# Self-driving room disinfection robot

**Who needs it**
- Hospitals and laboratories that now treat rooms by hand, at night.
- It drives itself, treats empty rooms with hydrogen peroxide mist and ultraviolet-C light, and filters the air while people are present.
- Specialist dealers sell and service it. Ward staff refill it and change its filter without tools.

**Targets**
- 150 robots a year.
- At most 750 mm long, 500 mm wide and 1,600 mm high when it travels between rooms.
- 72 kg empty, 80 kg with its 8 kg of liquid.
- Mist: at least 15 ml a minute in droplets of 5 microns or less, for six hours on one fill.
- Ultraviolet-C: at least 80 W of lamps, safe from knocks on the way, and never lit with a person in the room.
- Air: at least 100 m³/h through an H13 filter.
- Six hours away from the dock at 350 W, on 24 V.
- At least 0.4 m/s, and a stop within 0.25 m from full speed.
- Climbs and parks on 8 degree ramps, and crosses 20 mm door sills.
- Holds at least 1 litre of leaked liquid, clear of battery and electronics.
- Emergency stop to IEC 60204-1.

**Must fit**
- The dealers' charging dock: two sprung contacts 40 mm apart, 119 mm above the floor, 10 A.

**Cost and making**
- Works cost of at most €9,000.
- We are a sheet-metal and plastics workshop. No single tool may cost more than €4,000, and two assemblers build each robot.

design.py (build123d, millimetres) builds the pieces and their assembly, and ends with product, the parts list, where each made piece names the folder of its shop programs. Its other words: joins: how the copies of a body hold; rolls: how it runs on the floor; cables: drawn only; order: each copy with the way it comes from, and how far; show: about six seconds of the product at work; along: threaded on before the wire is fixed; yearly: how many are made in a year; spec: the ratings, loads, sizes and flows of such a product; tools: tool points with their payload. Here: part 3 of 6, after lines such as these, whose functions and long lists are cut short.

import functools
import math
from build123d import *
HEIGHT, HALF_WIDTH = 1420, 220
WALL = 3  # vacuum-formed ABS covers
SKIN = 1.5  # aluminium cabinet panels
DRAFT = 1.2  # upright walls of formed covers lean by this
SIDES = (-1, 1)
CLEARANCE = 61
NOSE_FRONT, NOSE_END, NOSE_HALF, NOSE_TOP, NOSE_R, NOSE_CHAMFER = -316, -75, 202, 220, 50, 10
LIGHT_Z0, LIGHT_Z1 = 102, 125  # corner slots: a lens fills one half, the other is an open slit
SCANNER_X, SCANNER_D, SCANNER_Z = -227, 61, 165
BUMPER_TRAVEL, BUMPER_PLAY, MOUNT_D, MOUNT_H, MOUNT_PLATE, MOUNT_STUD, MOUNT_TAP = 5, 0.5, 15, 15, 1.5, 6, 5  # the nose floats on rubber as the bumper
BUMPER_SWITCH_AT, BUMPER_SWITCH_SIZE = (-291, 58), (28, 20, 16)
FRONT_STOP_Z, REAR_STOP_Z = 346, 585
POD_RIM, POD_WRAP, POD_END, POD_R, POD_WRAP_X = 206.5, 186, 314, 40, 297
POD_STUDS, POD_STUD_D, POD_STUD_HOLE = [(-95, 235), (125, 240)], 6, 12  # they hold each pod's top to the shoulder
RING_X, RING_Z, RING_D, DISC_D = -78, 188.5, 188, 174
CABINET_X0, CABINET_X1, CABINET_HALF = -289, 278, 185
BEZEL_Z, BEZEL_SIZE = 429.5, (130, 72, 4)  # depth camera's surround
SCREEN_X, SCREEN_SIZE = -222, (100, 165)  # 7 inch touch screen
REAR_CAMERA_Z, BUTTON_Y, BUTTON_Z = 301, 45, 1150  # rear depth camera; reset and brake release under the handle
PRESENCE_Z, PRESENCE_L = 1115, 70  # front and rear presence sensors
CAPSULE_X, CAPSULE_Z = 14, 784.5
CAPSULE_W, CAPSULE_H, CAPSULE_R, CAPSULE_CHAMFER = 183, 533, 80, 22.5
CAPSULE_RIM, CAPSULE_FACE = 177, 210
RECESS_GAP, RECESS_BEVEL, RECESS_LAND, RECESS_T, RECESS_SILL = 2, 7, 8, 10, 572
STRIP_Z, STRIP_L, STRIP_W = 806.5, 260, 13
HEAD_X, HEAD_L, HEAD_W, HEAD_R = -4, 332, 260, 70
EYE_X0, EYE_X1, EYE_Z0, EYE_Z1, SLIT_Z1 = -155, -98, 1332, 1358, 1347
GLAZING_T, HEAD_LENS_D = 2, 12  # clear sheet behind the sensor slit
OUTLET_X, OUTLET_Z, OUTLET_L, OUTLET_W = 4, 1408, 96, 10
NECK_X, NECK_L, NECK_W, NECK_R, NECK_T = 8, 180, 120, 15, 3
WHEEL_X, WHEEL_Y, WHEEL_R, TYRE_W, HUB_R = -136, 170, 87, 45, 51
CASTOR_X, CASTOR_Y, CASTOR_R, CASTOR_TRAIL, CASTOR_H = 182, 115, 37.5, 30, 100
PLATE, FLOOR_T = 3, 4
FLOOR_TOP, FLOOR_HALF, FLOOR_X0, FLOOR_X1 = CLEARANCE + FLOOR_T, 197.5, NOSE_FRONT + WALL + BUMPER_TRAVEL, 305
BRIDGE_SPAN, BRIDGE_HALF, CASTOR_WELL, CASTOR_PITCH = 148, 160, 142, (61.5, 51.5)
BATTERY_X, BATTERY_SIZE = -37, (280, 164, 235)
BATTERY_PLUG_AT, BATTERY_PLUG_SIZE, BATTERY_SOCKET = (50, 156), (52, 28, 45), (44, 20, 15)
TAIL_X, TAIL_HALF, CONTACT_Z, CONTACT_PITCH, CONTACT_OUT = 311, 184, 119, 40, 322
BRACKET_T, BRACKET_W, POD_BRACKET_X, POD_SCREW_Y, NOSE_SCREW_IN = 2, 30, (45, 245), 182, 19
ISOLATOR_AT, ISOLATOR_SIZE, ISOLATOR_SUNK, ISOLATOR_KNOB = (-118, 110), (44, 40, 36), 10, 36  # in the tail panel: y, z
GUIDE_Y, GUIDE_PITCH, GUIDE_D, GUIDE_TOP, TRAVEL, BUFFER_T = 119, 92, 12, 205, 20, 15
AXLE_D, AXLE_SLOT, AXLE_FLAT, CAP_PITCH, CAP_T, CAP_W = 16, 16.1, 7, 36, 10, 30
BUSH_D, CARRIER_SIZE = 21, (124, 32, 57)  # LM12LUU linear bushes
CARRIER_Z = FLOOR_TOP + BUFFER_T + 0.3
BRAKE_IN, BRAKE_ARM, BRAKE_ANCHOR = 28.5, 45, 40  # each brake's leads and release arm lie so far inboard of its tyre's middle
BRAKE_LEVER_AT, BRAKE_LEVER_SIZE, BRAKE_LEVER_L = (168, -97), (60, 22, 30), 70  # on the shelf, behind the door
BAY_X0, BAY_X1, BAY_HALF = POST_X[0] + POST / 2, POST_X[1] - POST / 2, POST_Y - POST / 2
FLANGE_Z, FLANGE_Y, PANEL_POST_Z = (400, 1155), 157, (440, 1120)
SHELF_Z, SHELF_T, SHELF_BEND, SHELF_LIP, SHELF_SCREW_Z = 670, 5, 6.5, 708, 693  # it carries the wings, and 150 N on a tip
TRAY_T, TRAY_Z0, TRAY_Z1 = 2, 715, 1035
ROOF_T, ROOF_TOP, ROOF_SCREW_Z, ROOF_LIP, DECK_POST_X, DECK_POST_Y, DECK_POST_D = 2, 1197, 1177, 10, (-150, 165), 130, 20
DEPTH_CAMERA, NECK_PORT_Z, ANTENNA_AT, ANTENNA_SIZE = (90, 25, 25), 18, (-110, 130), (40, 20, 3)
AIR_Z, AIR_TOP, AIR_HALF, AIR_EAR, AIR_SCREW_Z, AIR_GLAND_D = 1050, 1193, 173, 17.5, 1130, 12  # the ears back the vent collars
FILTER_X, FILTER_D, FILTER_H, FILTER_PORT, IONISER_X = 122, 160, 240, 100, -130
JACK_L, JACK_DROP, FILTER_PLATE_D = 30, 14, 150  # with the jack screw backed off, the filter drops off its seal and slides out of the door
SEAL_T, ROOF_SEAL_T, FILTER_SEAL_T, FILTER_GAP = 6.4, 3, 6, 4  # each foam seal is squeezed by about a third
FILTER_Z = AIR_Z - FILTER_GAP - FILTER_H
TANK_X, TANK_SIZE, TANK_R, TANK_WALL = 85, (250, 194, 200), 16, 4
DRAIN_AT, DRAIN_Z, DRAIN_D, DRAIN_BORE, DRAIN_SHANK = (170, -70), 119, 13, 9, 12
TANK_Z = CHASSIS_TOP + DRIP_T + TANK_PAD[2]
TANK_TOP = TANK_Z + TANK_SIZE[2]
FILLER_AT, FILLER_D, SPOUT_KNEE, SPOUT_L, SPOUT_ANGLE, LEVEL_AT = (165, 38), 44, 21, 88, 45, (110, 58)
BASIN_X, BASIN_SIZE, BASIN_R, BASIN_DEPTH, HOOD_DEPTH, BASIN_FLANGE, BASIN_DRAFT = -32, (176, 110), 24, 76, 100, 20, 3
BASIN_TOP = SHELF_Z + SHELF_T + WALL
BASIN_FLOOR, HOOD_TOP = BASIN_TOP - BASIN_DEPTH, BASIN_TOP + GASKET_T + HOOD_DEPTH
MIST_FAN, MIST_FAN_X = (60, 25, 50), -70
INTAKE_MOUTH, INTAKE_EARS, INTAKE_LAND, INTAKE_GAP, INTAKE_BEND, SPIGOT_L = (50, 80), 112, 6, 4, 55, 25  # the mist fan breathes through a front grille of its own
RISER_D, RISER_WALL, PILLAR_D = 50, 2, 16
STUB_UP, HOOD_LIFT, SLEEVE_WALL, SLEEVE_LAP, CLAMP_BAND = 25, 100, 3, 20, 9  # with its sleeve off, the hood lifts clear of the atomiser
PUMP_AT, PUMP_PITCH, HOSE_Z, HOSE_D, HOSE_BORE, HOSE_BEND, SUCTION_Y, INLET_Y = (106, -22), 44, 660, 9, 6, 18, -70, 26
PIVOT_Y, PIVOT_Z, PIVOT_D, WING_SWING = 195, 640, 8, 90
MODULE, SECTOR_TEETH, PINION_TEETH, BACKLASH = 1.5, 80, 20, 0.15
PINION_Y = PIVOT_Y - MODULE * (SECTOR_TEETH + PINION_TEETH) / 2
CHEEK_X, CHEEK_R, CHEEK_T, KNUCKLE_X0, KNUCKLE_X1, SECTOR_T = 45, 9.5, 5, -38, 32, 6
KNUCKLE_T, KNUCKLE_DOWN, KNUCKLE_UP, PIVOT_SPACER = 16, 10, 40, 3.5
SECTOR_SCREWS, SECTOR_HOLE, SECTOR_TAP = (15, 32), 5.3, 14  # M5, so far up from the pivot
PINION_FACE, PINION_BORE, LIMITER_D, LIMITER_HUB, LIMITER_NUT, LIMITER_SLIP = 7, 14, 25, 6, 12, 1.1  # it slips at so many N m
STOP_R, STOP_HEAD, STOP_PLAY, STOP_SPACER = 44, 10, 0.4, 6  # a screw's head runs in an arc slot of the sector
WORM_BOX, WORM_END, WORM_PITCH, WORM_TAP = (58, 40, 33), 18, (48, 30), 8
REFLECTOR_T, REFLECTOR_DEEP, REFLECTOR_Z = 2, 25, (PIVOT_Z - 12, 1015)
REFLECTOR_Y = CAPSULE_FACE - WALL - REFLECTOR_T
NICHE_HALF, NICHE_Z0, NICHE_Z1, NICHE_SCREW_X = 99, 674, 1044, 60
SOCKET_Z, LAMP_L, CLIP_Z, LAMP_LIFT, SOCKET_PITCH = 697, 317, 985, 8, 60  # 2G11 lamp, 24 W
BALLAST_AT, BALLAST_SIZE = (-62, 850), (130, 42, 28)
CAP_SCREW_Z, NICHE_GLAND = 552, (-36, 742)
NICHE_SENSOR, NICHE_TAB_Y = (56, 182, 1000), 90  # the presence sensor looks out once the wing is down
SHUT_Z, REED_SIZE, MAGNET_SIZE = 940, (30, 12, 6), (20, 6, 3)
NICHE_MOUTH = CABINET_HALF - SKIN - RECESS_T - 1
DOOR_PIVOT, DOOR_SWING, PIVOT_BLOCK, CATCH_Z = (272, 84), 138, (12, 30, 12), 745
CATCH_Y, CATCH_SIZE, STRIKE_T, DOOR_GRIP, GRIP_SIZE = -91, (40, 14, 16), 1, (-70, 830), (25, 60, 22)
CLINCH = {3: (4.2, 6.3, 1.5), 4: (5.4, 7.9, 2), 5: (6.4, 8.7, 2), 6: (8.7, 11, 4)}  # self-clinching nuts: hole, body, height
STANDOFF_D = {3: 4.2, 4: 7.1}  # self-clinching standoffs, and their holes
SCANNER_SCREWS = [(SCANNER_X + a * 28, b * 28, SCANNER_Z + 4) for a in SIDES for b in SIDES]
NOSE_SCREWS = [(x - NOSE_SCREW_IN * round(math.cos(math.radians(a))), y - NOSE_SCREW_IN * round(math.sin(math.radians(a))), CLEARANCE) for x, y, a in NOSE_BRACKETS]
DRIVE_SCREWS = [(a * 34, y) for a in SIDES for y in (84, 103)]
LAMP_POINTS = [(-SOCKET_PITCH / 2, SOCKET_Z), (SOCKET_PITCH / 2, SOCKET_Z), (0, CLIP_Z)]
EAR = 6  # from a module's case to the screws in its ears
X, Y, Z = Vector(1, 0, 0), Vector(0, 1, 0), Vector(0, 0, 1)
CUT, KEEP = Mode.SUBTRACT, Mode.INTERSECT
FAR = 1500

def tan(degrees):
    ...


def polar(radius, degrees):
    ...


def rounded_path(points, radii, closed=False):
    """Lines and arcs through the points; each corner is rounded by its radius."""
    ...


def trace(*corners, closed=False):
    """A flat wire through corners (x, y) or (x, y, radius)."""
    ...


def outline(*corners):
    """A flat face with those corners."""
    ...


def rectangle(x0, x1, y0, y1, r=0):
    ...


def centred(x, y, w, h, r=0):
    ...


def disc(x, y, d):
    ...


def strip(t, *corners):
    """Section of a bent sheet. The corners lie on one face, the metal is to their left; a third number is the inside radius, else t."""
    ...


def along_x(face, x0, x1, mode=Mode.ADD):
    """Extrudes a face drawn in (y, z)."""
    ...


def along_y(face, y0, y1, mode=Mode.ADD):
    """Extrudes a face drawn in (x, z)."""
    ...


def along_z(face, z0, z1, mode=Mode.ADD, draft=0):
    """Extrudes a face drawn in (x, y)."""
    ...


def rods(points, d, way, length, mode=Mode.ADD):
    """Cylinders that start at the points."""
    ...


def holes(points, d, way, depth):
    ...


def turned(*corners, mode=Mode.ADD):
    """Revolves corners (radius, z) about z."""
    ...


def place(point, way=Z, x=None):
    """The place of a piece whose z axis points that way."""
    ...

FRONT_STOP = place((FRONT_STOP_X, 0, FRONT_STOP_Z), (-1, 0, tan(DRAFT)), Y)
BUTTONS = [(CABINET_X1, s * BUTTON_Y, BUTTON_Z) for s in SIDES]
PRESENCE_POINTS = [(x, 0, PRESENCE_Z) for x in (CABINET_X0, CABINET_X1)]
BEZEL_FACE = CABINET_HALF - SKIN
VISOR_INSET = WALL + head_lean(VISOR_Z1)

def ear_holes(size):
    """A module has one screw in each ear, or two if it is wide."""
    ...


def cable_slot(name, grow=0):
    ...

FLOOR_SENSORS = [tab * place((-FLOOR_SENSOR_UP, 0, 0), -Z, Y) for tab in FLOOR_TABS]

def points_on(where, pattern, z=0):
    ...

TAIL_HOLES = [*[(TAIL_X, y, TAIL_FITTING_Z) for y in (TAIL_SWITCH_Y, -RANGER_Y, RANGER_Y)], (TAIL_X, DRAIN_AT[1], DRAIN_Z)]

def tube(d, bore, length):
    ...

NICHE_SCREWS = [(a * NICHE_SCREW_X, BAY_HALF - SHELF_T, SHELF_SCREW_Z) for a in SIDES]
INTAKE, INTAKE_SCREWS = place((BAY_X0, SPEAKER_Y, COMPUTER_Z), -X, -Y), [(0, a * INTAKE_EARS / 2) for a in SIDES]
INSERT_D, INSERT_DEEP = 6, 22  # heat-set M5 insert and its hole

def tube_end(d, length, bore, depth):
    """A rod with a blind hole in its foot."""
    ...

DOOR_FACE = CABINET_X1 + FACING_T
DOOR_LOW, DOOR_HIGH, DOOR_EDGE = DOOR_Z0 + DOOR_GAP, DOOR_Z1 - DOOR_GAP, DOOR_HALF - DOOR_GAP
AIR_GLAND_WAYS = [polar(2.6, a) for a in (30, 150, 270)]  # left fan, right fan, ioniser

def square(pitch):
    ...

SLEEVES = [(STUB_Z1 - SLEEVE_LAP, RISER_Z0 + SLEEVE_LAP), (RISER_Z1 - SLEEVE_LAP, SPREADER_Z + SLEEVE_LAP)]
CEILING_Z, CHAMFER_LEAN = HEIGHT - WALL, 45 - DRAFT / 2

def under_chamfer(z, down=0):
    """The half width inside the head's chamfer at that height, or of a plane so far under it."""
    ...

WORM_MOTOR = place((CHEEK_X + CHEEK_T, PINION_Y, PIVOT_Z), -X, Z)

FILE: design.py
WORM_HOLES = [(WORM_END - WORM_BOX[0] / 2 + a * WORM_PITCH[0] / 2, b * WORM_PITCH[1] / 2) for a in SIDES for b in SIDES]
STOP_AT = (CHEEK_X, PIVOT_Y - STOP_R, PIVOT_Z)
BALLAST = place((BALLAST_AT[0], BAY_HALF, BALLAST_AT[1]), -Y, Z)


def make_drive_bracket():
    x, web, neck = CHEEK_X + CHEEK_T, (76, 134), SHELF_Z - 2 * CHEEK_T - 1
    low, nose = PIVOT_Z - CHEEK_R, PIVOT_Y + CHEEK_R
    cheek = outline((web[0], SHELF_Z), (web[0], neck - 10, 6), (PINION_Y - 23, 596, 6), (PINION_Y + 23, 596, 6), (PINION_Y + 23, low, 3), (nose, low, CHEEK_R),
                    (nose, PIVOT_Z + CHEEK_R, CHEEK_R), (PIVOT_Y - 6, PIVOT_Z + CHEEK_R, 10), (PINION_Y + 44, neck, 10), (web[1], neck, 1.5), (web[1], SHELF_Z))
    with BuildPart() as bracket:
        along_y(strip(CHEEK_T, (x, 590), (x, SHELF_Z), (-x, SHELF_Z), (-x, 590)), 0, nose + 5)
        along_x(cheek, -x, x, KEEP)
        holes([(-x, PIVOT_Y, PIVOT_Z)], 10, X, 2 * x)
        holes(points_on(WORM_MOTOR, [(0, 0)]), 14, -X, CHEEK_T)
        holes(points_on(WORM_MOTOR, WORM_HOLES), 4.5, -X, CHEEK_T)
        holes(points_on(WORM_MOTOR, WORM_HOLES, 2 * x), 4.5, X, CHEEK_T)  # way for the key
        holes([STOP_AT], CLINCH[6][0], X, CHEEK_T)
        holes([(-x, *STOP_AT[1:])], 8, X, CHEEK_T)  # way for the key
        holes([(u, y, SHELF_Z) for u, y in DRIVE_SCREWS], CLINCH[5][0], -Z, CHEEK_T)
    return bracket.part


def gear_edges(teeth, first, last):
    """Involute flanks, lands and roots from the gap before tooth first to the gap after tooth last; tooth 0 points along x."""
    pitch = MODULE * teeth / 2
    base, root, tip = pitch * math.cos(math.radians(20)), pitch - 1.25 * MODULE, pitch + MODULE
    involute = lambda r: math.degrees(math.tan(a := math.acos(min(base / r, 1))) - a)
    half = lambda r: math.degrees((math.pi * MODULE / 2 - BACKLASH) / (2 * pitch)) + involute(pitch) - involute(r)
    start, step, edges = max(base, root), 360 / teeth, []
    for k in range(first, last + 1):
        for s in SIDES:
            at = lambda r: polar(r, k * step + s * half(r))
            edges.append(Edge.make_three_point_arc(at(start), at((start + tip) / 2), at(tip)))
            edges += [Edge.make_line(at(root), at(start))] if start > root else []
            edges.append(Edge.make_line(at(root), polar(root, (k + s / 2) * step)))
        edges.append(Edge.make_line(polar(tip, k * step - half(tip)), polar(tip, k * step + half(tip))))
    return edges


SECTOR_FIRST, SECTOR_LAST = -2, 21
SECTOR_ENDS = [(k + s / 2) * 360 / SECTOR_TEETH for k, s in zip((SECTOR_FIRST, SECTOR_LAST), SIDES)]
SECTOR_ROOT = MODULE * (SECTOR_TEETH / 2 - 1.25)
SECTOR_BACK = [polar(SECTOR_ROOT, SECTOR_ENDS[1]), (-KNUCKLE_T / 2 - 2.5, STOP_R + 8), (-KNUCKLE_T / 2, 14), (-KNUCKLE_T / 2, -KNUCKLE_UP, 4),
               (CHEEK_R, -KNUCKLE_UP, 4), (CHEEK_R, -14, 6), polar(SECTOR_ROOT, SECTOR_ENDS[0])]


def sector(rim):
    with BuildPart() as plate:
        along_z(Face(Wire([*rim, *trace(*SECTOR_BACK).edges()])), 0, SECTOR_T)
        holes([(0, 0, 0)], PIVOT_D, Z, SECTOR_T)
        holes([(0, -up, 0) for up in SECTOR_SCREWS], SECTOR_HOLE, Z, SECTOR_T)
        with BuildSketch():  # its ends stop the wing, and the controller finds its zero against the first
            short = math.degrees(STOP_PLAY / STOP_R)
            SlotArc(Edge.make_circle(STOP_R, start_angle=short, end_angle=WING_SWING - short), STOP_HEAD + 2 * STOP_PLAY)
        extrude(amount=SECTOR_T, mode=CUT)
    return plate.part


def make_wing_sector():
    return sector(gear_edges(SECTOR_TEETH, SECTOR_FIRST, SECTOR_LAST))


PINION_TURN = 180 - 180 / PINION_TEETH


def make_wing_pinion():
    """It turns on the torque limiter's sleeve, squeezed between its friction faces."""
    with BuildPart() as pinion:
        along_z(Face(Wire(gear_edges(PINION_TEETH, 0, PINION_TEETH - 1))), 0, PINION_FACE)
        with Locations((0, 0, PINION_FACE)):
            CounterSinkHole(PINION_BORE / 2, PINION_BORE / 2 + 0.4, PINION_FACE, 90)
    return pinion.part


KNUCKLE_L = KNUCKLE_X1 - KNUCKLE_X0
PIVOT_SHOULDER, PIVOT_THREAD = 20, 11
KNUCKLE_BORE = PIVOT_SHOULDER - (KNUCKLE_X1 + PIVOT_SHOULDER + KNUCKLE_X0)


def make_wing_knuckle():
    """The pivot's axis is x. With the sector it fills the reflector's channel, whose flanges are screwed to its ends."""
    with BuildPart() as knuckle:
        along_x(rectangle(-KNUCKLE_T / 2, KNUCKLE_T / 2, -KNUCKLE_DOWN, KNUCKLE_UP), KNUCKLE_X0, KNUCKLE_X1)
        with Locations(place((KNUCKLE_X0, 0, 0), -X)):
            CounterSinkHole(PIVOT_D / 2, PIVOT_D / 2 + 0.5, KNUCKLE_BORE, 90)
        for end, seat, way in ((KNUCKLE_X0, KNUCKLE_BORE, X), (KNUCKLE_X1, 0, -X)):
            holes([(end + seat, 0, 0)], 6, way, PIVOT_THREAD + 2)
            holes([(end + seat, 0, 0)], 5, way, PIVOT_THREAD + 5)
            holes([(end, 0, up) for up in SECTOR_SCREWS], 5, way, SECTOR_TAP)
            holes([(end, 0, up) for up in SECTOR_SCREWS], 4.2, way, SECTOR_TAP + 3)
    return knuckle.part


REFLECTOR_HALF = KNUCKLE_X1 + SECTOR_T + REFLECTOR_T


def make_wing_reflector():
    """A channel that is the wing's beam: both pivots pass through its flanges, so that a load on the tip never bends the flat web."""
    back, h = REFLECTOR_Y + REFLECTOR_T, REFLECTOR_HALF
    with BuildPart() as reflector:
        along_z(strip(REFLECTOR_T, (h, back - REFLECTOR_DEEP), (h, back), (-h, back), (-h, back - REFLECTOR_DEEP)), *REFLECTOR_Z)
        along_y(rectangle(-3.5, 3.5, SOCKET_Z + 18, STRIP_Z + STRIP_L / 2 - 6, 3.5), 0, FAR, CUT)  # light for the window
        holes([(-h, PIVOT_Y, PIVOT_Z)], PIVOT_D, X, 2 * h)
        holes([(-h, PIVOT_Y, PIVOT_Z + up) for up in SECTOR_SCREWS], SECTOR_HOLE, X, 2 * h)
        holes([(x, REFLECTOR_Y, z) for x, z in LAMP_POINTS], STANDOFF_D[3], Y, REFLECTOR_T)
    return reflector.part


def make_lamp_niche():
    mouth, y = NICHE_MOUTH, BAY_HALF
    with BuildPart() as niche:
        along_z(strip(SKIN, (-NICHE_HALF, mouth), (-NICHE_HALF, y), (NICHE_HALF, y), (NICHE_HALF, mouth)), NICHE_Z0, NICHE_Z1)
        along_x(strip(SKIN, (y + SKIN, NICHE_Z1 - 1), (y + SKIN, AIR_Z), (NICHE_TAB_Y - 9, AIR_Z)), -20, 20)
        holes([(NICHE_SENSOR[0], y, NICHE_SENSOR[2])], 16.2, Y, SKIN)
        holes([(NICHE_GLAND[0], y, NICHE_GLAND[1])], 20, Y, SKIN)  # lamp leads
        holes([(0, NICHE_TAB_Y, AIR_Z)], 4.5, -Z, SKIN)
        holes([(x, y, z) for x, z in LAMP_POINTS], STANDOFF_D[3], Y, SKIN)
        holes([(x, y, z) for x, _, z in NICHE_SCREWS] + points_on(BALLAST, ear_holes(BALLAST_SIZE)), CLINCH[4][0], Y, SKIN)
    return niche.part

CAP_POST_L = CAPSULE_FACE - WALL - (BEZEL_FACE - RECESS_BEVEL)


def make_cap_post():
    return tube_end(DECK_POST_D, CAP_POST_L, INSERT_D, INSERT_DEEP)


# ---------------------------------------------------------------- bought units, modelled by their outsides

def make_hub_motor_stator():
    """The wheel's middle is the origin and z points outboard: axle with its flat, brake housing with its release arm, and wound core."""
    inboard = GUIDE_Y - CARRIER_SIZE[1] / 2 - WHEEL_Y
    with BuildPart() as stator:
        turned((0, inboard), (AXLE_D / 2, inboard), (AXLE_D / 2, -34), (34, -34), (34, -21), (10, -21), (10, -14), (59, -14), (59, 14), (10, 14), (10, 17), (0, 17))
        along_z(rectangle(-10, 10, -10, -AXLE_FLAT), inboard, -34, CUT)
        for up in (0, BRAKE_ANCHOR - 18):  # the arm, and the anchor of its cable
            along_z(rectangle(20, BRAKE_ARM + 5, up - 4, up + 4, 2), -BRAKE_IN - 4, 4 - BRAKE_IN)
        rods([(BRAKE_ARM, 0, -BRAKE_IN)], 1.6, Y, BRAKE_ANCHOR)
        rods([(BRAKE_ARM, BRAKE_ANCHOR, -BRAKE_IN)], 7, -Y, 16)
    return stator.part


def make_hub_motor_rotor():
    with BuildPart() as rotor:
        turned((10.05, -20.5), (68, -20.5), (68, 19), (0, 19), (0, 17.3), (10.05, 17.3), (10.05, 14.5), (59.6, 14.5), (59.6, -14.5), (10.05, -14.5))
    return rotor.part


def make_hub_motor_tyre():
    """Solid tyre on a black rim, with six ribs across the hub."""
    h = TYRE_W / 2
    with BuildPart() as tyre:
        turned((68, -h), (WHEEL_R, -h, 9), (WHEEL_R, h, 9), (HUB_R, h), (HUB_R, 19), (68, 19))
        with BuildSketch(Plane.XY.offset(19)):
            Circle(16)
            with PolarLocations(0, 3, 90, 180):
                Rectangle(2 * HUB_R + 4, 7)
        extrude(amount=h - 19)
    return tyre.part


def make_castor_plate():
    with BuildPart() as plate:
        along_z(centred(0, 0, 77, 67, 6), -2.5, 0)
        holes([(a * CASTOR_PITCH[0] / 2, b * CASTOR_PITCH[1] / 2, 0) for a in SIDES for b in SIDES], 6.6, -Z, 2.5)
        turned((0, -2.5), (18, -2.5), (23, -6.5), (5, -6.5), (5, -14.2), (7.5, -14.2), (5, -16.5), (0, -16.5))  # upper race and king pin
    return plate.part


CASTOR_AXLE = CASTOR_R - CASTOR_H


def make_castor_fork():
    with BuildPart() as fork:
        along_x(strip(2.5, (18.5, -80), (18.5, -11.5), (-18.5, -11.5), (-18.5, -80)), -30, 45)
        along_y(outline((-25, -11.5), (-25, -19), (-4, -38), (CASTOR_TRAIL - 11, CASTOR_AXLE - 11, 4), (CASTOR_TRAIL + 12, CASTOR_AXLE - 11, 8), (CASTOR_TRAIL + 12, -36), (25, -11.5)), -30, 30, KEEP)
        turned((0, -11.5), (25, -11.5), (23, -6.6), (0, -6.6))  # lower race
        holes([(0, 0, 0)], 10.2, -Z, 15)
        rods([(CASTOR_TRAIL, -18.5, CASTOR_AXLE)], 8, Y, 37)
    return fork.part


def make_castor_wheel():
    with BuildPart() as wheel:
        turned((4.05, -15.7), (10, -15.7), (10, -8), (25, -8), (26, -12.5), (CASTOR_R, -12.5, 5), (CASTOR_R, 12.5, 5), (26, 12.5), (25, 8), (10, 8), (10, 15.7), (4.05, 15.7))
    return wheel.part


def make_battery():
    """Its poles and its CAN pair lie sunk in one socket."""
    l, w, h = BATTERY_SIZE
    with BuildPart() as battery:
        along_z(centred(0, 0, l, w, 8), 0, h)
        along_y(centred(BATTERY_PLUG_AT[0] - BATTERY_X, BATTERY_PLUG_AT[1] - FLOOR_TOP, *BATTERY_SOCKET[:2], 4), -w / 2, BATTERY_SOCKET[2] - w / 2, CUT)
    return battery.part


def make_battery_plug():
    with BuildPart() as plug:
        add(make_case(BATTERY_PLUG_SIZE, 5))
        along_z(centred(0, 0, *BATTERY_SOCKET[:2], 4), 1 - BATTERY_SOCKET[2], 0)
    return plug.part


def make_scanner_base():
    with BuildPart() as base:
        along_z(centred(0, 0, 66, 66, 4), 0, 4)
        along_z(disc(0, 0, SCANNER_D + 1), 4, NOSE_TOP - SCANNER_Z - 2)
        holes([(x - SCANNER_X, y, 0) for x, y, _ in SCANNER_SCREWS], 3.4, Z, 4)
    return base.part


def make_scanner_hood():
    low, r = NOSE_TOP - SCANNER_Z - 2, SCANNER_D / 2
    with BuildPart() as hood:
        turned((0, low), (r + 0.3, low), (r - 4, low + 34), (r - 4, low + 57, 3), (0, low + 57))
    return hood.part


def make_module(size, fins=0):
    """An electronic module in a case with a screw ear at each end."""
    l, w, h = size
    with BuildPart() as case:
        along_z(centred(0, 0, l + 4 * EAR, w, 3), 0, 2)
        along_z(centred(0, 0, l, w, 3), 2, h)
        holes([(x, y, 0) for x, y in ear_holes(size)], 4.5, Z, 2)
        if fins:
            with Locations((0, 0, h)), GridLocations(l / (fins + 1), 0, fins, 1):
                Box(l / (fins + 1) / 2, w, 12, mode=CUT)
    return case.part


def make_isolator():
    """Its knob looks through the panel, toward -z."""
    with BuildPart() as isolator:
        add(make_module(ISOLATOR_SIZE))
        along_z(disc(0, 0, ISOLATOR_KNOB), -3, 0)
        along_z(centred(0, 0, 8, ISOLATOR_KNOB - 4, 3), -16, -3)
        holes([(-4, 8, -12.5)], 4, X, 8)  # for a padlock
    return isolator.part


def make_brake_lever_arm():
    """Upright, it leaves the brakes on; pulled toward the door it draws both cables, and stays past centre. Its inside is left out."""
    foot = BRAKE_LEVER_SIZE[2]
    with BuildPart() as arm:
        along_z(centred(0, 0, 14, 5, 2), foot, foot + BRAKE_LEVER_L / 2)
        along_z(centred(0, 0, 20, 14, 6), foot + BRAKE_LEVER_L / 2, foot + BRAKE_LEVER_L)
    return arm.part


def make_bumper_plunger():
    """It stands along y, and trips 1.5 mm in."""
    _, w, h = BUMPER_SWITCH_SIZE
    wall = NOSE_FRONT + WALL + (SCANNER_Z + h / 2 - CLEARANCE) * tan(DRAFT)
    with BuildPart() as plunger:
        rods([(0, w / 2, h / 2)], 6, Y, BUMPER_SWITCH_AT[0] - w / 2 - wall - BUMPER_PLAY)
    return plunger.part


MOUNT_BUSH = [(MOUNT_D / 2, MOUNT_PLATE), (3.1, MOUNT_PLATE), (3.1, MOUNT_TAP + 1), (0, MOUNT_TAP + 1)]


def make_nose_mount_base():
    with BuildPart() as base:
        turned((0, 0), (MOUNT_D / 2, 0), *MOUNT_BUSH)
        holes([(0, 0, 0)], 4, Z, MOUNT_TAP)
    return base.part


def make_nose_mount_rubber():
    with BuildPart() as rubber:
        turned(*MOUNT_BUSH, (0, MOUNT_H - MOUNT_PLATE), (MOUNT_D / 2, MOUNT_H - MOUNT_PLATE))
    return rubber.part


def make_nose_mount_stud():
    with BuildPart() as stud:
        along_z(disc(0, 0, MOUNT_D), MOUNT_H - MOUNT_PLATE, MOUNT_H)
        rods([(0, 0, MOUNT_H)], 4, Z, MOUNT_STUD)
    return stud.part


def make_presence_sensor():
    """A threaded barrel; its collar seats on z = 0, round the lens."""
    with BuildPart() as sensor:
        turned((0, 2.5), (9.5, 2.5, 0.8), (9.5, 0), (8, 0), (8, -PRESENCE_L), (0, -PRESENCE_L))
    return sensor.part


def make_fan_frame(size):
    """Air leaves toward -z, past the struts."""
    side, deep, pitch = size
    with BuildPart() as frame:
        for z in (0, deep - 4):
            along_z(centred(0, 0, side, side, (side - pitch) * 0.4), z, z + 4)
        along_z(disc(0, 0, side - 0.4), 0, deep)
        along_z(disc(0, 0, side - 4), 0, deep, CUT)
        with BuildSketch():
            Circle(side * 0.18)
            with PolarLocations(0, 2, 0, 180):
                Rectangle(side - 2, 4)
        extrude(amount=3.4)
        rods([(0, 0, 0)], 3, Z, deep - 4)
        if side < 100:  # closed corners, for through bolts
            rods([(x, y, 0) for x, y in square(pitch)], 8, Z, deep)
        holes([(x, y, 0) for x, y in square(pitch)], 4.3, Z, deep)
    return frame.part


def make_fan_rotor(size):
    side, deep, _ = size
    hub, middle = side * 0.18, deep / 2 + 1.7
    with BuildPart() as rotor:
        along_z(disc(0, 0, 2 * hub), 3.6, deep - 0.5)
        for k in range(7):
            sections = [Plane((r, 0, middle), (0, *polar(1, lean)), X) * centred(0, 0, chord, 1.2) for r, lean, chord in ((hub - 2.5, 55, 19), (side * 0.43, 36, min(side * 0.27, 29)))]
            loft([Rot(0, 0, k * 360 / 7) * s for s in sections], ruled=True)
        holes([(0, 0, 0)], 3.1, Z, deep - 3.8)
    return rotor.part


def make_worm_gear_motor():
    """The mounting face lies on z = 0 and the motor at -x."""
    l, w, h = WORM_BOX
    with BuildPart() as motor:
        along_z(centred(WORM_END - l / 2, 0, l, w, 3), -h, 0)
        rods([(0, 0, 0)], 13, Z, 1)
        rods([(WORM_END - l, 0, -h / 2)], 31.5, -X, 52)
        rods([(WORM_END - l - 52, 0, -h / 2)], 28, -X, 14)  # encoder
        holes([(0, 0, -h)], 8.1, Z, h + 1)
        holes([(x, y, 0) for x, y in WORM_HOLES], 4, -Z, WORM_TAP)
    return motor.part


def make_worm_gear_shaft():
    with BuildPart() as shaft:
        rods([(0, 0, -WORM_BOX[2])], 7.97, Z, WORM_BOX[2] + 15)
        along_z(rectangle(-5, -3, -5, 5), 3, 15, CUT)
    return shaft.part


def make_limiter_hub():
    """The pinion's far face lies on z = 0; the set screw stands along -y."""
    with BuildPart() as hub:
        r, top = PINION_BORE / 2, PINION_FACE + LIMITER_HUB
        turned((4, -LIMITER_NUT), (r, -LIMITER_NUT), (r, 0), (r - 0.02, 0), (r - 0.02, PINION_FACE), (LIMITER_D / 2, PINION_FACE), (LIMITER_D / 2, top), (4, top))
        holes([(0, 0, top - LIMITER_HUB / 2)], 4, -Y, LIMITER_D)
    return hub.part


def make_limiter_nut():
    """Friction disc, disc springs and ring nut, as one."""
    with BuildPart() as nut:
        r, out = PINION_BORE / 2, LIMITER_D / 2
        turned((r, 0), (out, 0), (out, -3), (out - 2, -4), (out, -5), (out - 1, -5), (out - 1, -LIMITER_NUT), (r, -LIMITER_NUT))
    return nut.part


def make_pivot_screw():
    """ISO 7379 shoulder screw; its shoulder seats on z = 0."""
    with BuildPart() as screw:
        r = PIVOT_D / 2 - 0.015
        turned((0, -PIVOT_THREAD), (2.4, -PIVOT_THREAD), (3, 0.6 - PIVOT_THREAD), (3, 0), (r, 0), (r, PIVOT_SHOULDER), (6.5, PIVOT_SHOULDER), (6.5, PIVOT_SHOULDER + 5.5), (0, PIVOT_SHOULDER + 5.5))
        socket(4, PIVOT_SHOULDER + 5.5, 3)
    return screw.part


def make_pivot_bush():
    with BuildPart() as bush:
        turned((4.02, -1), (7.5, -1), (7.5, 0), (5.02, 0), (5.02, 4.5), (4.02, 4.5))
    return bush.part


LAMP_AXIS, SOCKET_W = 14, 50
LAMP_CAP = centred(0, LAMP_AXIS, 43.6, 23.6, 11.8)  # 2G11, IEC 60061


def make_lamp_socket():
    """2G11 socket; the lamp points along y."""
    with BuildPart() as holder:
        along_z(centred(0, 0, SOCKET_PITCH + 10, 14, 3), 0, 2)
        along_z(centred(0, 0, SOCKET_W, 22, 2), 0, 2 * LAMP_AXIS)
        along_y(LAMP_CAP, 5, 11, CUT)
        holes([(a * SOCKET_PITCH / 2, 0, 0) for a in SIDES], 3.4, Z, 2)
    return holder.part


def make_uv_lamp():
    with BuildPart() as lamp:
        along_y(LAMP_CAP, 5, 30)
        rods([(a * 11, 30, LAMP_AXIS) for a in SIDES], 17.5, Y, LAMP_L - 25)
        rods([(-11, LAMP_L - 7, LAMP_AXIS)], 9, X, 22)
    return lamp.part


CLIP_T = 0.5


def make_lamp_clip():
    arm = [(9, 0, 3), (19.75 + CLIP_T, LAMP_AXIS - 6, 4), (19.75 + CLIP_T, LAMP_AXIS + 3.5, 4), (17.5, LAMP_AXIS + 7.5, 1), (20, LAMP_AXIS + 11)]
    with BuildPart() as clip:
        along_y(strip(CLIP_T, *[(-c[0], *c[1:]) for c in arm[::-1]], *arm), -5, 5)
        holes([(0, 0, 0)], 3.4, Z, CLIP_T)
    return clip.part


def make_hepa_filter():
    """Pleats between a closed foot and a head whose spigot enters the air box."""
    with BuildPart() as cartridge:
        along_z(disc(0, 0, FILTER_D), 0, FILTER_H)
        along_z(disc(0, 0, FILTER_PORT - 0.5), FILTER_H, FILTER_H + FILTER_GAP + 3)
        chamfer(cartridge.edges().group_by(Axis.Z)[-1], 2)
        holes([(0, 0, 5)], FILTER_PORT - 6, Z, FAR)
        with BuildSketch(Plane.XY.offset(5)), PolarLocations(0, 12, 0, 180):  # between the pleats
            Rectangle(FILTER_D + 2, 3)
        extrude(amount=FILTER_H - 10, mode=CUT)
    return cartridge.part


def make_thumb_screw():
    """DIN 653; its head's underside lies on z = 0."""
    with BuildPart() as screw:
        turned((0, -JACK_L), (2.3, -JACK_L), (3, 0.7 - JACK_L), (3, 0), (12, 0, 0.5), (12, 5, 0.5), (0, 5))
    return screw.part


def make_atomiser():
    """Four ceramic discs in a potted steel case; the cable gland below bolts it to the basin."""
    with BuildPart() as atomiser:
        along_z(centred(0, 0, 64, 64, 10), 0, 22)
        holes([(x, y, 22) for x, y in square(30)], 20, -Z, 2)
        rods([(0, 0, 0)], 12, -Z, 16)
    return atomiser.part


PUMP_BARB = 30


def make_pump():
    """Its flange lies on z = 0, the motor above it and the roller head below."""
    z = HOSE_Z - SHELF_Z
    with BuildPart() as pump:
        along_z(centred(0, 0, PUMP_PITCH + 10, 34, 8), -3, 0)
        rods([(0, 0, 0)], 28, Z, 46)
        rods([(0, 0, -3)], 33, -Z, 20)
        rods([(0, -PUMP_BARB, z)], HOSE_BORE + 0.5, Y, 2 * PUMP_BARB)
        holes([(0, -PUMP_BARB, z)], 4, Y, 2 * PUMP_BARB)
        holes([(a * PUMP_PITCH / 2, 0, 0) for a in SIDES], 3.4, -Z, 3)
    return pump.part


def hose(*points, d=HOSE_D, bore=HOSE_BORE, bend=HOSE_BEND):
    path = Wire(rounded_path([Vector(p) for p in points], [bend] * len(points)))
    with BuildPart() as tubing:
        with BuildSketch(Plane(path @ 0, z_dir=path % 0)):
            Circle(d / 2)
            Circle(bore / 2, mode=CUT)
        sweep(path=path)
    return tubing.part


def make_suction_hose():
    x, y = PUMP_AT
    return hose((x, y - PUMP_BARB + 11, HOSE_Z), (x, SUCTION_Y, HOSE_Z), (x, SUCTION_Y, TANK_Z + TANK_WALL + 6))


def make_feed_hose():
    x, y = PUMP_AT
    return hose((x, y + PUMP_BARB - 11, HOSE_Z), (x, INLET_Y, HOSE_Z), (BASIN_X + BASIN_SIZE[0] / 2 - 12, INLET_Y, HOSE_Z))


BARB_L, DRAIN_STEM, COUPLING_L = 18, 14, 24
DRAIN_ENDS = [place((*DRAIN_AT, TANK_Z - DRAIN_STEM), -Z, X), place((TAIL_X - COUPLING_L, DRAIN_AT[1], DRAIN_Z), -X, Z)]


def make_drain_hose():
    start, end = (p.position for p in DRAIN_ENDS)
    return hose(start, (*DRAIN_AT, DRAIN_Z), end, d=DRAIN_D, bore=DRAIN_BORE, bend=45)


def make_drain_outlet():
    """Its flange is welded under the tank, which lies on z = 0."""
    r, barb, tip = DRAIN_SHANK / 2, DRAIN_BORE / 2 + 0.25, -DRAIN_STEM - BARB_L
    with BuildPart() as outlet:
        turned((3.5, TANK_WALL), (r, TANK_WALL), (r, 0), (r + 4, 0), (r + 4, -2), (r, -2), (r, -DRAIN_STEM), (barb, -DRAIN_STEM), (barb, tip), (3.5, tip))
    return outlet.part


def make_drain_coupling():
    """Its valve opens only when the drain hose's plug is pushed in; the inside is left out."""
    with BuildPart() as coupling:
        add(make_button_body(16, 19, 2.5, COUPLING_L))
        rods([(0, 0, -COUPLING_L)], DRAIN_BORE + 0.5, -Z, BARB_L)
        holes([(0, 0, 2.5)], 10, -Z, 12)
        holes([(0, 0, -COUPLING_L - BARB_L)], 7, Z, BARB_L + 10)
    return coupling.part


INTAKE_ENDS = [INTAKE * place((0, 0, SLEEVE_LAP - TRAY_T - SPIGOT_L), -Z, Y), place((MIST_FAN_X, 0, HOOD_TOP + MIST_FAN[1] + WALL + SPIGOT_L - SLEEVE_LAP), Z, X)]


def make_intake_hose():
    knees = [(end * Pos(0, 0, reach)).position for end, reach in zip(INTAKE_ENDS, (64, 90))]
    return hose(INTAKE_ENDS[0].position, *knees, INTAKE_ENDS[1].position, d=RISER_D + 2 * SLEEVE_WALL, bore=RISER_D - 0.5, bend=INTAKE_BEND)


def make_sleeve(low, high):
    return tube(RISER_D + 2 * SLEEVE_WALL, RISER_D - 0.5, high - low)


def make_hose_clamp():
    """Worm-drive clip, drawn a little into its sleeve; the worm lies at -x."""
    d = RISER_D + 2 * SLEEVE_WALL
    with BuildPart() as clamp:
        along_z(disc(0, 0, d + 1), -CLAMP_BAND / 2, CLAMP_BAND / 2)
        rods([(-d / 2 - 3.5, -9, 0)], 8.5, Y, 18)
        along_z(disc(0, 0, d - 0.4), -CLAMP_BAND, CLAMP_BAND, CUT)
    return clamp.part


def make_ear_clamp():
    """Its band hooks shut round the drain hose, and the pinched ear draws it a little into it."""
    r = DRAIN_D / 2 - 0.2
    with BuildPart() as clamp:
        for grow, mode in ((0.6, Mode.ADD), (0, CUT)):
            along_z(disc(0, 0, 2 * (r + grow)), -3.5, 3.5, mode)
            along_z(centred(-r, 0, 5 + 2 * grow, 4 + 2 * grow, 1 + grow), -3.5, 3.5, mode)
    return clamp.part


def make_pod_stud():
    """Its foot is bonded on z = 0; its shoulder lies on the grommet, and its barb behind."""
    r, seat = POD_STUD_D / 2, 10.7
    with BuildPart() as stud:
        turned((0, 0), (10, 0), (10, 2), (5, 2), (5, seat), (r, seat), (r, seat + 8.3), (r + 0.7, seat + 9), (r - 1, seat + 13), (0, seat + 13))
    return stud.part


def make_door_pull():
    """Its flange is bonded behind the door, on z = 0; its rim lines the opening."""
    w, h, deep = GRIP_SIZE
    with BuildPart() as pull:
        along_z(centred(0, 0, w + 4, h + 4, 8), 0, SKIN)
        along_z(centred(4, 0, w + 20, h + 12, 8), -2, 0)
        along_z(centred(4, 0, w + 12, h + 4, 8), -deep - 2, -2)
        along_z(centred(4, 0, w + 8, h, 6), -deep, -2, CUT)
        along_z(centred(0, 0, w, h, 6), -2, SKIN, CUT)
    return pull.part


def make_air_box_grommet():
    with BuildPart() as grommet:
        add(make_grommet(0, AIR_GLAND_D, SKIN))
        holes([(x, y, 2) for x, y in AIR_GLAND_WAYS], 3, -Z, 10)
    return grommet.part


def make_grommet(bore, hole, wall):
    """It sits in a wall whose top lies on z = 0."""
    with BuildPart() as grommet:
        lip = hole / 2 + 1.5
        turned((bore / 2, 2), (lip + 1, 2), (lip + 1, 0), (hole / 2, 0), (hole / 2, -wall), (lip, -wall), (hole / 2 - 0.5, -wall - 2.5), (bore / 2, -wall - 2.5))
    return grommet.part


def make_edge_guard(slot, wall):
    """Grommet strip round a cable slot, in a wall whose top lies on z = 0."""
    with BuildPart() as guard:
        along_z(cable_slot(slot), -wall, 0)
        for z in (-wall - 1, 0):
            along_z(cable_slot(slot, 1.5), z, z + 1)
        along_z(cable_slot(slot, -1), -wall - 1, 1, CUT)
    return guard.part


SPOUT = Pos(0, 0, SPOUT_KNEE) * Rot(0, SPOUT_ANGLE, 0) * Pos(0, 0, SPOUT_L - 24)  # where the cap sits, from the neck's foot


def make_filler_neck():
    """It leans toward the door, and ends above its sill."""
    r, (root, mouth) = FILLER_D / 2, points_on(SPOUT, [(0, 0)], 6) + points_on(SPOUT, [(0, 0)], 24)
    with BuildPart() as neck:
        add(hose((0, 0, -TANK_WALL), (0, 0, SPOUT_KNEE), mouth, d=FILLER_D, bore=FILLER_D - 6, bend=30))
        turned((r - 1, 0), (r + 5, 0), (r + 5, 4), (r - 1, 4))
        with Locations(place(root, mouth - root)):
            add(tube(FILLER_D + 2, FILLER_D - 2, 18))
    return neck.part


def make_filler_cap():
    r = FILLER_D / 2 + 1
    with BuildPart() as cap:
        turned((r, 8), (r + 4, 8), (r + 4, 28, 2), (1, 28), (1, 24), (r, 24))
        holes([(*polar(r + 5, a), 8) for a in range(0, 360, 30)], 4, Z, 20)
    return cap.part


def make_level_switch():
    deep = TANK_SIZE[2] - TANK_WALL - 8
    with BuildPart() as switch:
        turned((0, 8), (13, 8), (13, 0), (10, 0), (10, -10), (4, -10), (4, -18), (9, -18), (9, -38), (4, -38), (4, 24 - deep), (9, 24 - deep), (9, 4 - deep), (4, 4 - deep), (4, -deep), (0, -deep))
    return switch.part


def make_button_body(d, collar, height, deep):
    """A panel control; its collar seats on z = 0, and its threaded body passes the hole."""
    with BuildPart() as body:
        turned((0, height), (collar / 2, height, 0.8), (collar / 2, 0), (d / 2, 0), (d / 2, -14), (d / 2 - 1, -14), (d / 2 - 1, -deep), (0, -deep))
    return body.part


def make_button_head(d, low, high):
    with BuildPart() as head:
        turned((0, low), (d / 2, low, 1.5), (d / 2, high, (high - low) * 0.7), (0, high))
    return head.part


def make_panel_nut(d, wall=3, thick=4):
    with BuildPart() as nut:
        with BuildSketch():
            RegularPolygon(d / 2 + wall, 6, major_radius=False)
            Circle(d / 2, mode=CUT)
        extrude(amount=thick)
    return nut.part


def make_case(size, r=3):
    with BuildPart() as case:
        along_z(centred(0, 0, *size[:2], r), 0, size[2])
    return case.part


def make_depth_camera():
    with BuildPart() as camera:
        add(make_case(DEPTH_CAMERA))
        holes([(x, 0, 0) for x in (-30, -8, 18, 32)], 9, Z, 1)
    return camera.part


def make_head_camera():
    with BuildPart() as camera:
        add(make_case((40, 30, 14)))
        rods([(0, 0, 0)], HEAD_LENS_D, -Z, GLAZING_T)
    return camera.part


def make_touch_screen():
    l, w = SCREEN_SIZE
    with BuildPart() as screen:
        along_z(centred(0, 0, l, w, 3.5), 0, WALL)
        along_z(centred(0, 0, l + 8, w + 14, 4), -9, 0)
    return screen.part


# ---------------------------------------------------------------- standard parts

def socket(flats, top, depth):
    along_z(outline(*[polar(flats / math.sqrt(3), a) for a in range(0, 360, 60)]), top - depth, top, CUT)


BUTTON_HEADS = {3: (5.7, 1.65, 2), 4: (7.6, 2.2, 2.5), 5: (9.5, 2.75, 3), 6: (10.5, 3.3, 4)}  # diameter, height, key
CAP_HEADS = {4: (7, 4, 3), 5: (8.5, 5, 4), 6: (10, 6, 5), 8: (13, 8, 6)}
NUTS = {4: (7, 5), 6: (10, 7)}  # ISO 10511: across flats, height


@functools.cache
def make_standard(size):
    """Screws, nuts, pins and clinch parts by their catalogue names."""
    kind, numbers = size.split()
    d, length = [*(float(n) for n in numbers.lstrip("M").split("x")), 0][:2]
    shank = [(0, -length), (d * 0.38, -length), (d / 2, d * 0.12 - length)]
    with BuildPart() as part:
        if kind == "ISO7380":
            head, high, key = BUTTON_HEADS[d]
            turned(*shank, (d / 2, 0), (head / 2, 0), (head / 2, high * 0.15), (head * 0.4, high * 0.65), (key * 0.65, high), (0, high))
            socket(key, high, high * 0.7)
        elif kind == "ISO4762":
            head, high, key = CAP_HEADS[d]
            turned(*shank, (d / 2, 0), (head / 2, 0), (head / 2, high, d / 10), (0, high))
            socket(key, high, high * 0.55)
        elif kind == "ISO10642":
            turned(*shank, (d / 2, -0.62 * d), (1.12 * d, 0), (0, 0))
            socket(0.625 * d, 0, 0.4 * d)
        elif kind == "ISO4026":
            turned(*shank, (d / 2, 0), (0, 0))
            socket(d / 2, 0, 0.6 * d)
        elif kind == "TAPPING":
            turned((0, -length), (d * 0.1, -length), (d / 2, d * 0.8 - length), (d / 2, 0), (d * 0.95, 0), (d * 0.95, d * 0.8, d * 0.35), (0, d * 0.8))
            socket(d * 0.6, d * 0.8, d * 0.4)
        elif kind == "ISO10511":
            flats, high = NUTS[d]
            along_z(outline(*[polar(flats / math.sqrt(3), a) for a in range(0, 360, 60)]), 0, high * 0.68)
            along_z(disc(0, 0, flats * 0.92), 0, high)
            holes([(0, 0, 0)], d, Z, high)
        elif kind == "CLINCH":
            hole, body, high = CLINCH[d]
            turned((d / 2, -0.9), (hole / 2, -0.9), (hole / 2, 0), (body / 2, 0), (body / 2, high), (d / 2, high))
        elif kind == "STANDOFF":
            add(tube(STANDOFF_D[d], d, length))
        elif kind == "INSERT":
            turned((d / 2, -length), (d / 2 + 0.5, -length), (d / 2 + 0.5, 0), (d / 2, 0))
        elif kind == "NYLON":
            add(tube(2.25 * d, d + 0.3, 0.8))
        else:  # ISO2338
            turned((0, 0), (d / 2, 0), (d / 2, length - d * 0.12), (d * 0.38, length), (0, length))
    return part.part


def make_slot_nut():
    """Its shoulders bear on the lips at z = 0; the slot runs along x."""
    with BuildPart() as nut:
        along_x(outline((-7.5, 0), (-7.5, -2.8), (-5, -5.5), (5, -5.5), (7.5, -2.8), (7.5, 0), (3.9, 0), (3.9, 1.5), (-3.9, 1.5), (-3.9, 0)), -8, 8)
        holes([(0, 0, 2)], 5, -Z, 8)
    return nut.part


# ---------------------------------------------------------------- where things go; pairs run left (-y), right (+y)

HERE = Pos()
CAPSULES = [Pos(CAPSULE_X, 0, 0) * Rot(0, 0, 180), Pos(CAPSULE_X, 0, 0)]
WHEELS = [place((WHEEL_X, s * WHEEL_Y, WHEEL_R), Y * s, X * -s) for s in SIDES]
CARRIERS = [Pos(WHEEL_X, s * GUIDE_Y, CARRIER_Z) for s in SIDES]
CASTORS = [Pos(CASTOR_X, s * CASTOR_Y, CASTOR_H) for s in SIDES]
RINGS = [place((RING_X, s * (HALF_WIDTH - WALL), RING_Z), Y * s, X * -s) for s in SIDES]
REAR_STOP = place((DOOR_FACE, 0, REAR_STOP_Z), X, Y)
TAIL_FITTINGS, HANDLE_BUTTONS = ([place(p, X, Y) for p in points] for points in (TAIL_HOLES, BUTTONS))
DEPTH_CAMERAS = [place((CABINET_X0, 0, BEZEL_Z), X, Y), place((CABINET_X1 - SKIN, 0, REAR_CAMERA_Z), -X, Y)]
FILLER = Pos(*FILLER_AT, TANK_TOP)
RISER_CLAMPS = [Pos(NECK_X, 0, z) * Rot(0, 0, 90) for low, high in SLEEVES for z in (low + SLEEVE_LAP / 2, high - SLEEVE_LAP / 2)]
OUTLET_SEALS = [place((OUTLET_X, s * under_chamfer(z), z), (0, -s * tan(CHAMFER_LEAN), -1), X) for s in SIDES for z in (OUTLET_Z + 0.7,)]
PRESENCE_SENSORS = [c * place(NICHE_SENSOR, Y, X) for c in CAPSULES] + [place(p, X * s, Y) for p, s in zip(PRESENCE_POINTS, SIDES)]  # left, right, front, rear
NICHE_SENSOR_NUTS = [c * place((NICHE_SENSOR[0], y, NICHE_SENSOR[2]), way, X) for c in CAPSULES for y, way in ((BAY_HALF + SKIN, Y), (BAY_HALF, -Y))]
NOSE_MOUNTS = [Pos(x, y, FLOOR_TOP) for x, y, _ in NOSE_SCREWS]
JACK = place((FILTER_X, 0, FILTER_Z - PLATE - JACK_L), -Z)
REED = place((SKIN - NICHE_HALF, NICHE_MOUTH - REED_SIZE[1] / 2, SHUT_Z), X, Z)
WING_MAGNET = place((WALL - CAPSULE_W / 2 - 5 * tan(2), CAPSULE_RIM + 4.5, SHUT_Z), (1, -tan(2), 0), Z)
BASIN = Pos(BASIN_X, 0, BASIN_TOP) * Rot(180, 0, 0)
MIST_FAN_AT = Pos(MIST_FAN_X, 0, HOOD_TOP)
DOOR_BLOCKS = [Pos(*DOOR_PIVOT, DOOR_LOW - 0.8 - PIVOT_BLOCK[2]), Pos(*DOOR_PIVOT, DOOR_HIGH + 0.8)]
LIMITER = place((KNUCKLE_X1 - 0.5, PINION_Y, PIVOT_Z), X, Y)
NICHE_LAMP, WING_LAMP = place((0, BAY_HALF + LAMP_LIFT, SOCKET_Z), Y, -X), place((0, REFLECTOR_Y + REFLECTOR_T - LAMP_LIFT, SOCKET_Z), -Y, X)
PANEL_BRACKETS = [Pos(0, 0, z) * Rot(180 * (s < 0), 0, 0) for s in SIDES for z in PANEL_POST_Z]
CLIP_UP = Pos(0, CLIP_Z - SOCKET_Z, 0)
LED = (20, 10, 4)
LEDS = [*[place((NOSE_FRONT + WALL + 2 + (123 - CLEARANCE) * tan(DRAFT), s * 112, 123), (1, 0, -tan(DRAFT)), Y) for s in SIDES],
        *[Pos(POD_END - 20, s * (POD_WRAP + 5), LIGHT_Z0 - 5) for s in SIDES],
        *[place((RING_X + 78, s * (HALF_WIDTH - 2 * WALL), RING_Z), -Y * s, Z) for s in SIDES],
        *[place((EYE_X1 + 14, s * (HEAD_W / 2 - VISOR_INSET - WALL - 2), (EYE_Z0 + EYE_Z1) / 2), -Y * s, X) for s in SIDES]]


def in_capsules(*places):
    return [c * p for c in CAPSULES for p in places]


def facing(points, way, back=0):
    """Places at the points, turned that way and moved so far against it."""
    return [place(Vector(p) - way * back, way) for p in points]


def on(where, pattern, z=0, flip=False):
    return [where * Pos(*p[:2], z) * Rot(180 * flip, 0, 0) for p in pattern]


def behind(places, grip):
    """The nuts of those screws, past so much work."""
    return [p * Pos(0, 0, -grip) * Rot(180, 0, 0) for p in places]


PANEL_NUTS = (behind(TAIL_FITTINGS, BRACKET_T) + behind([FRONT_STOP], WALL) + behind(HANDLE_BUTTONS, SKIN)
              + NICHE_SENSOR_NUTS + behind(PRESENCE_SENSORS[2:], SKIN) + behind(FLOOR_SENSORS, FLOOR_T))


def upright(point, way):
    """A screw in a post's slot."""
    return place(point, way, Z)
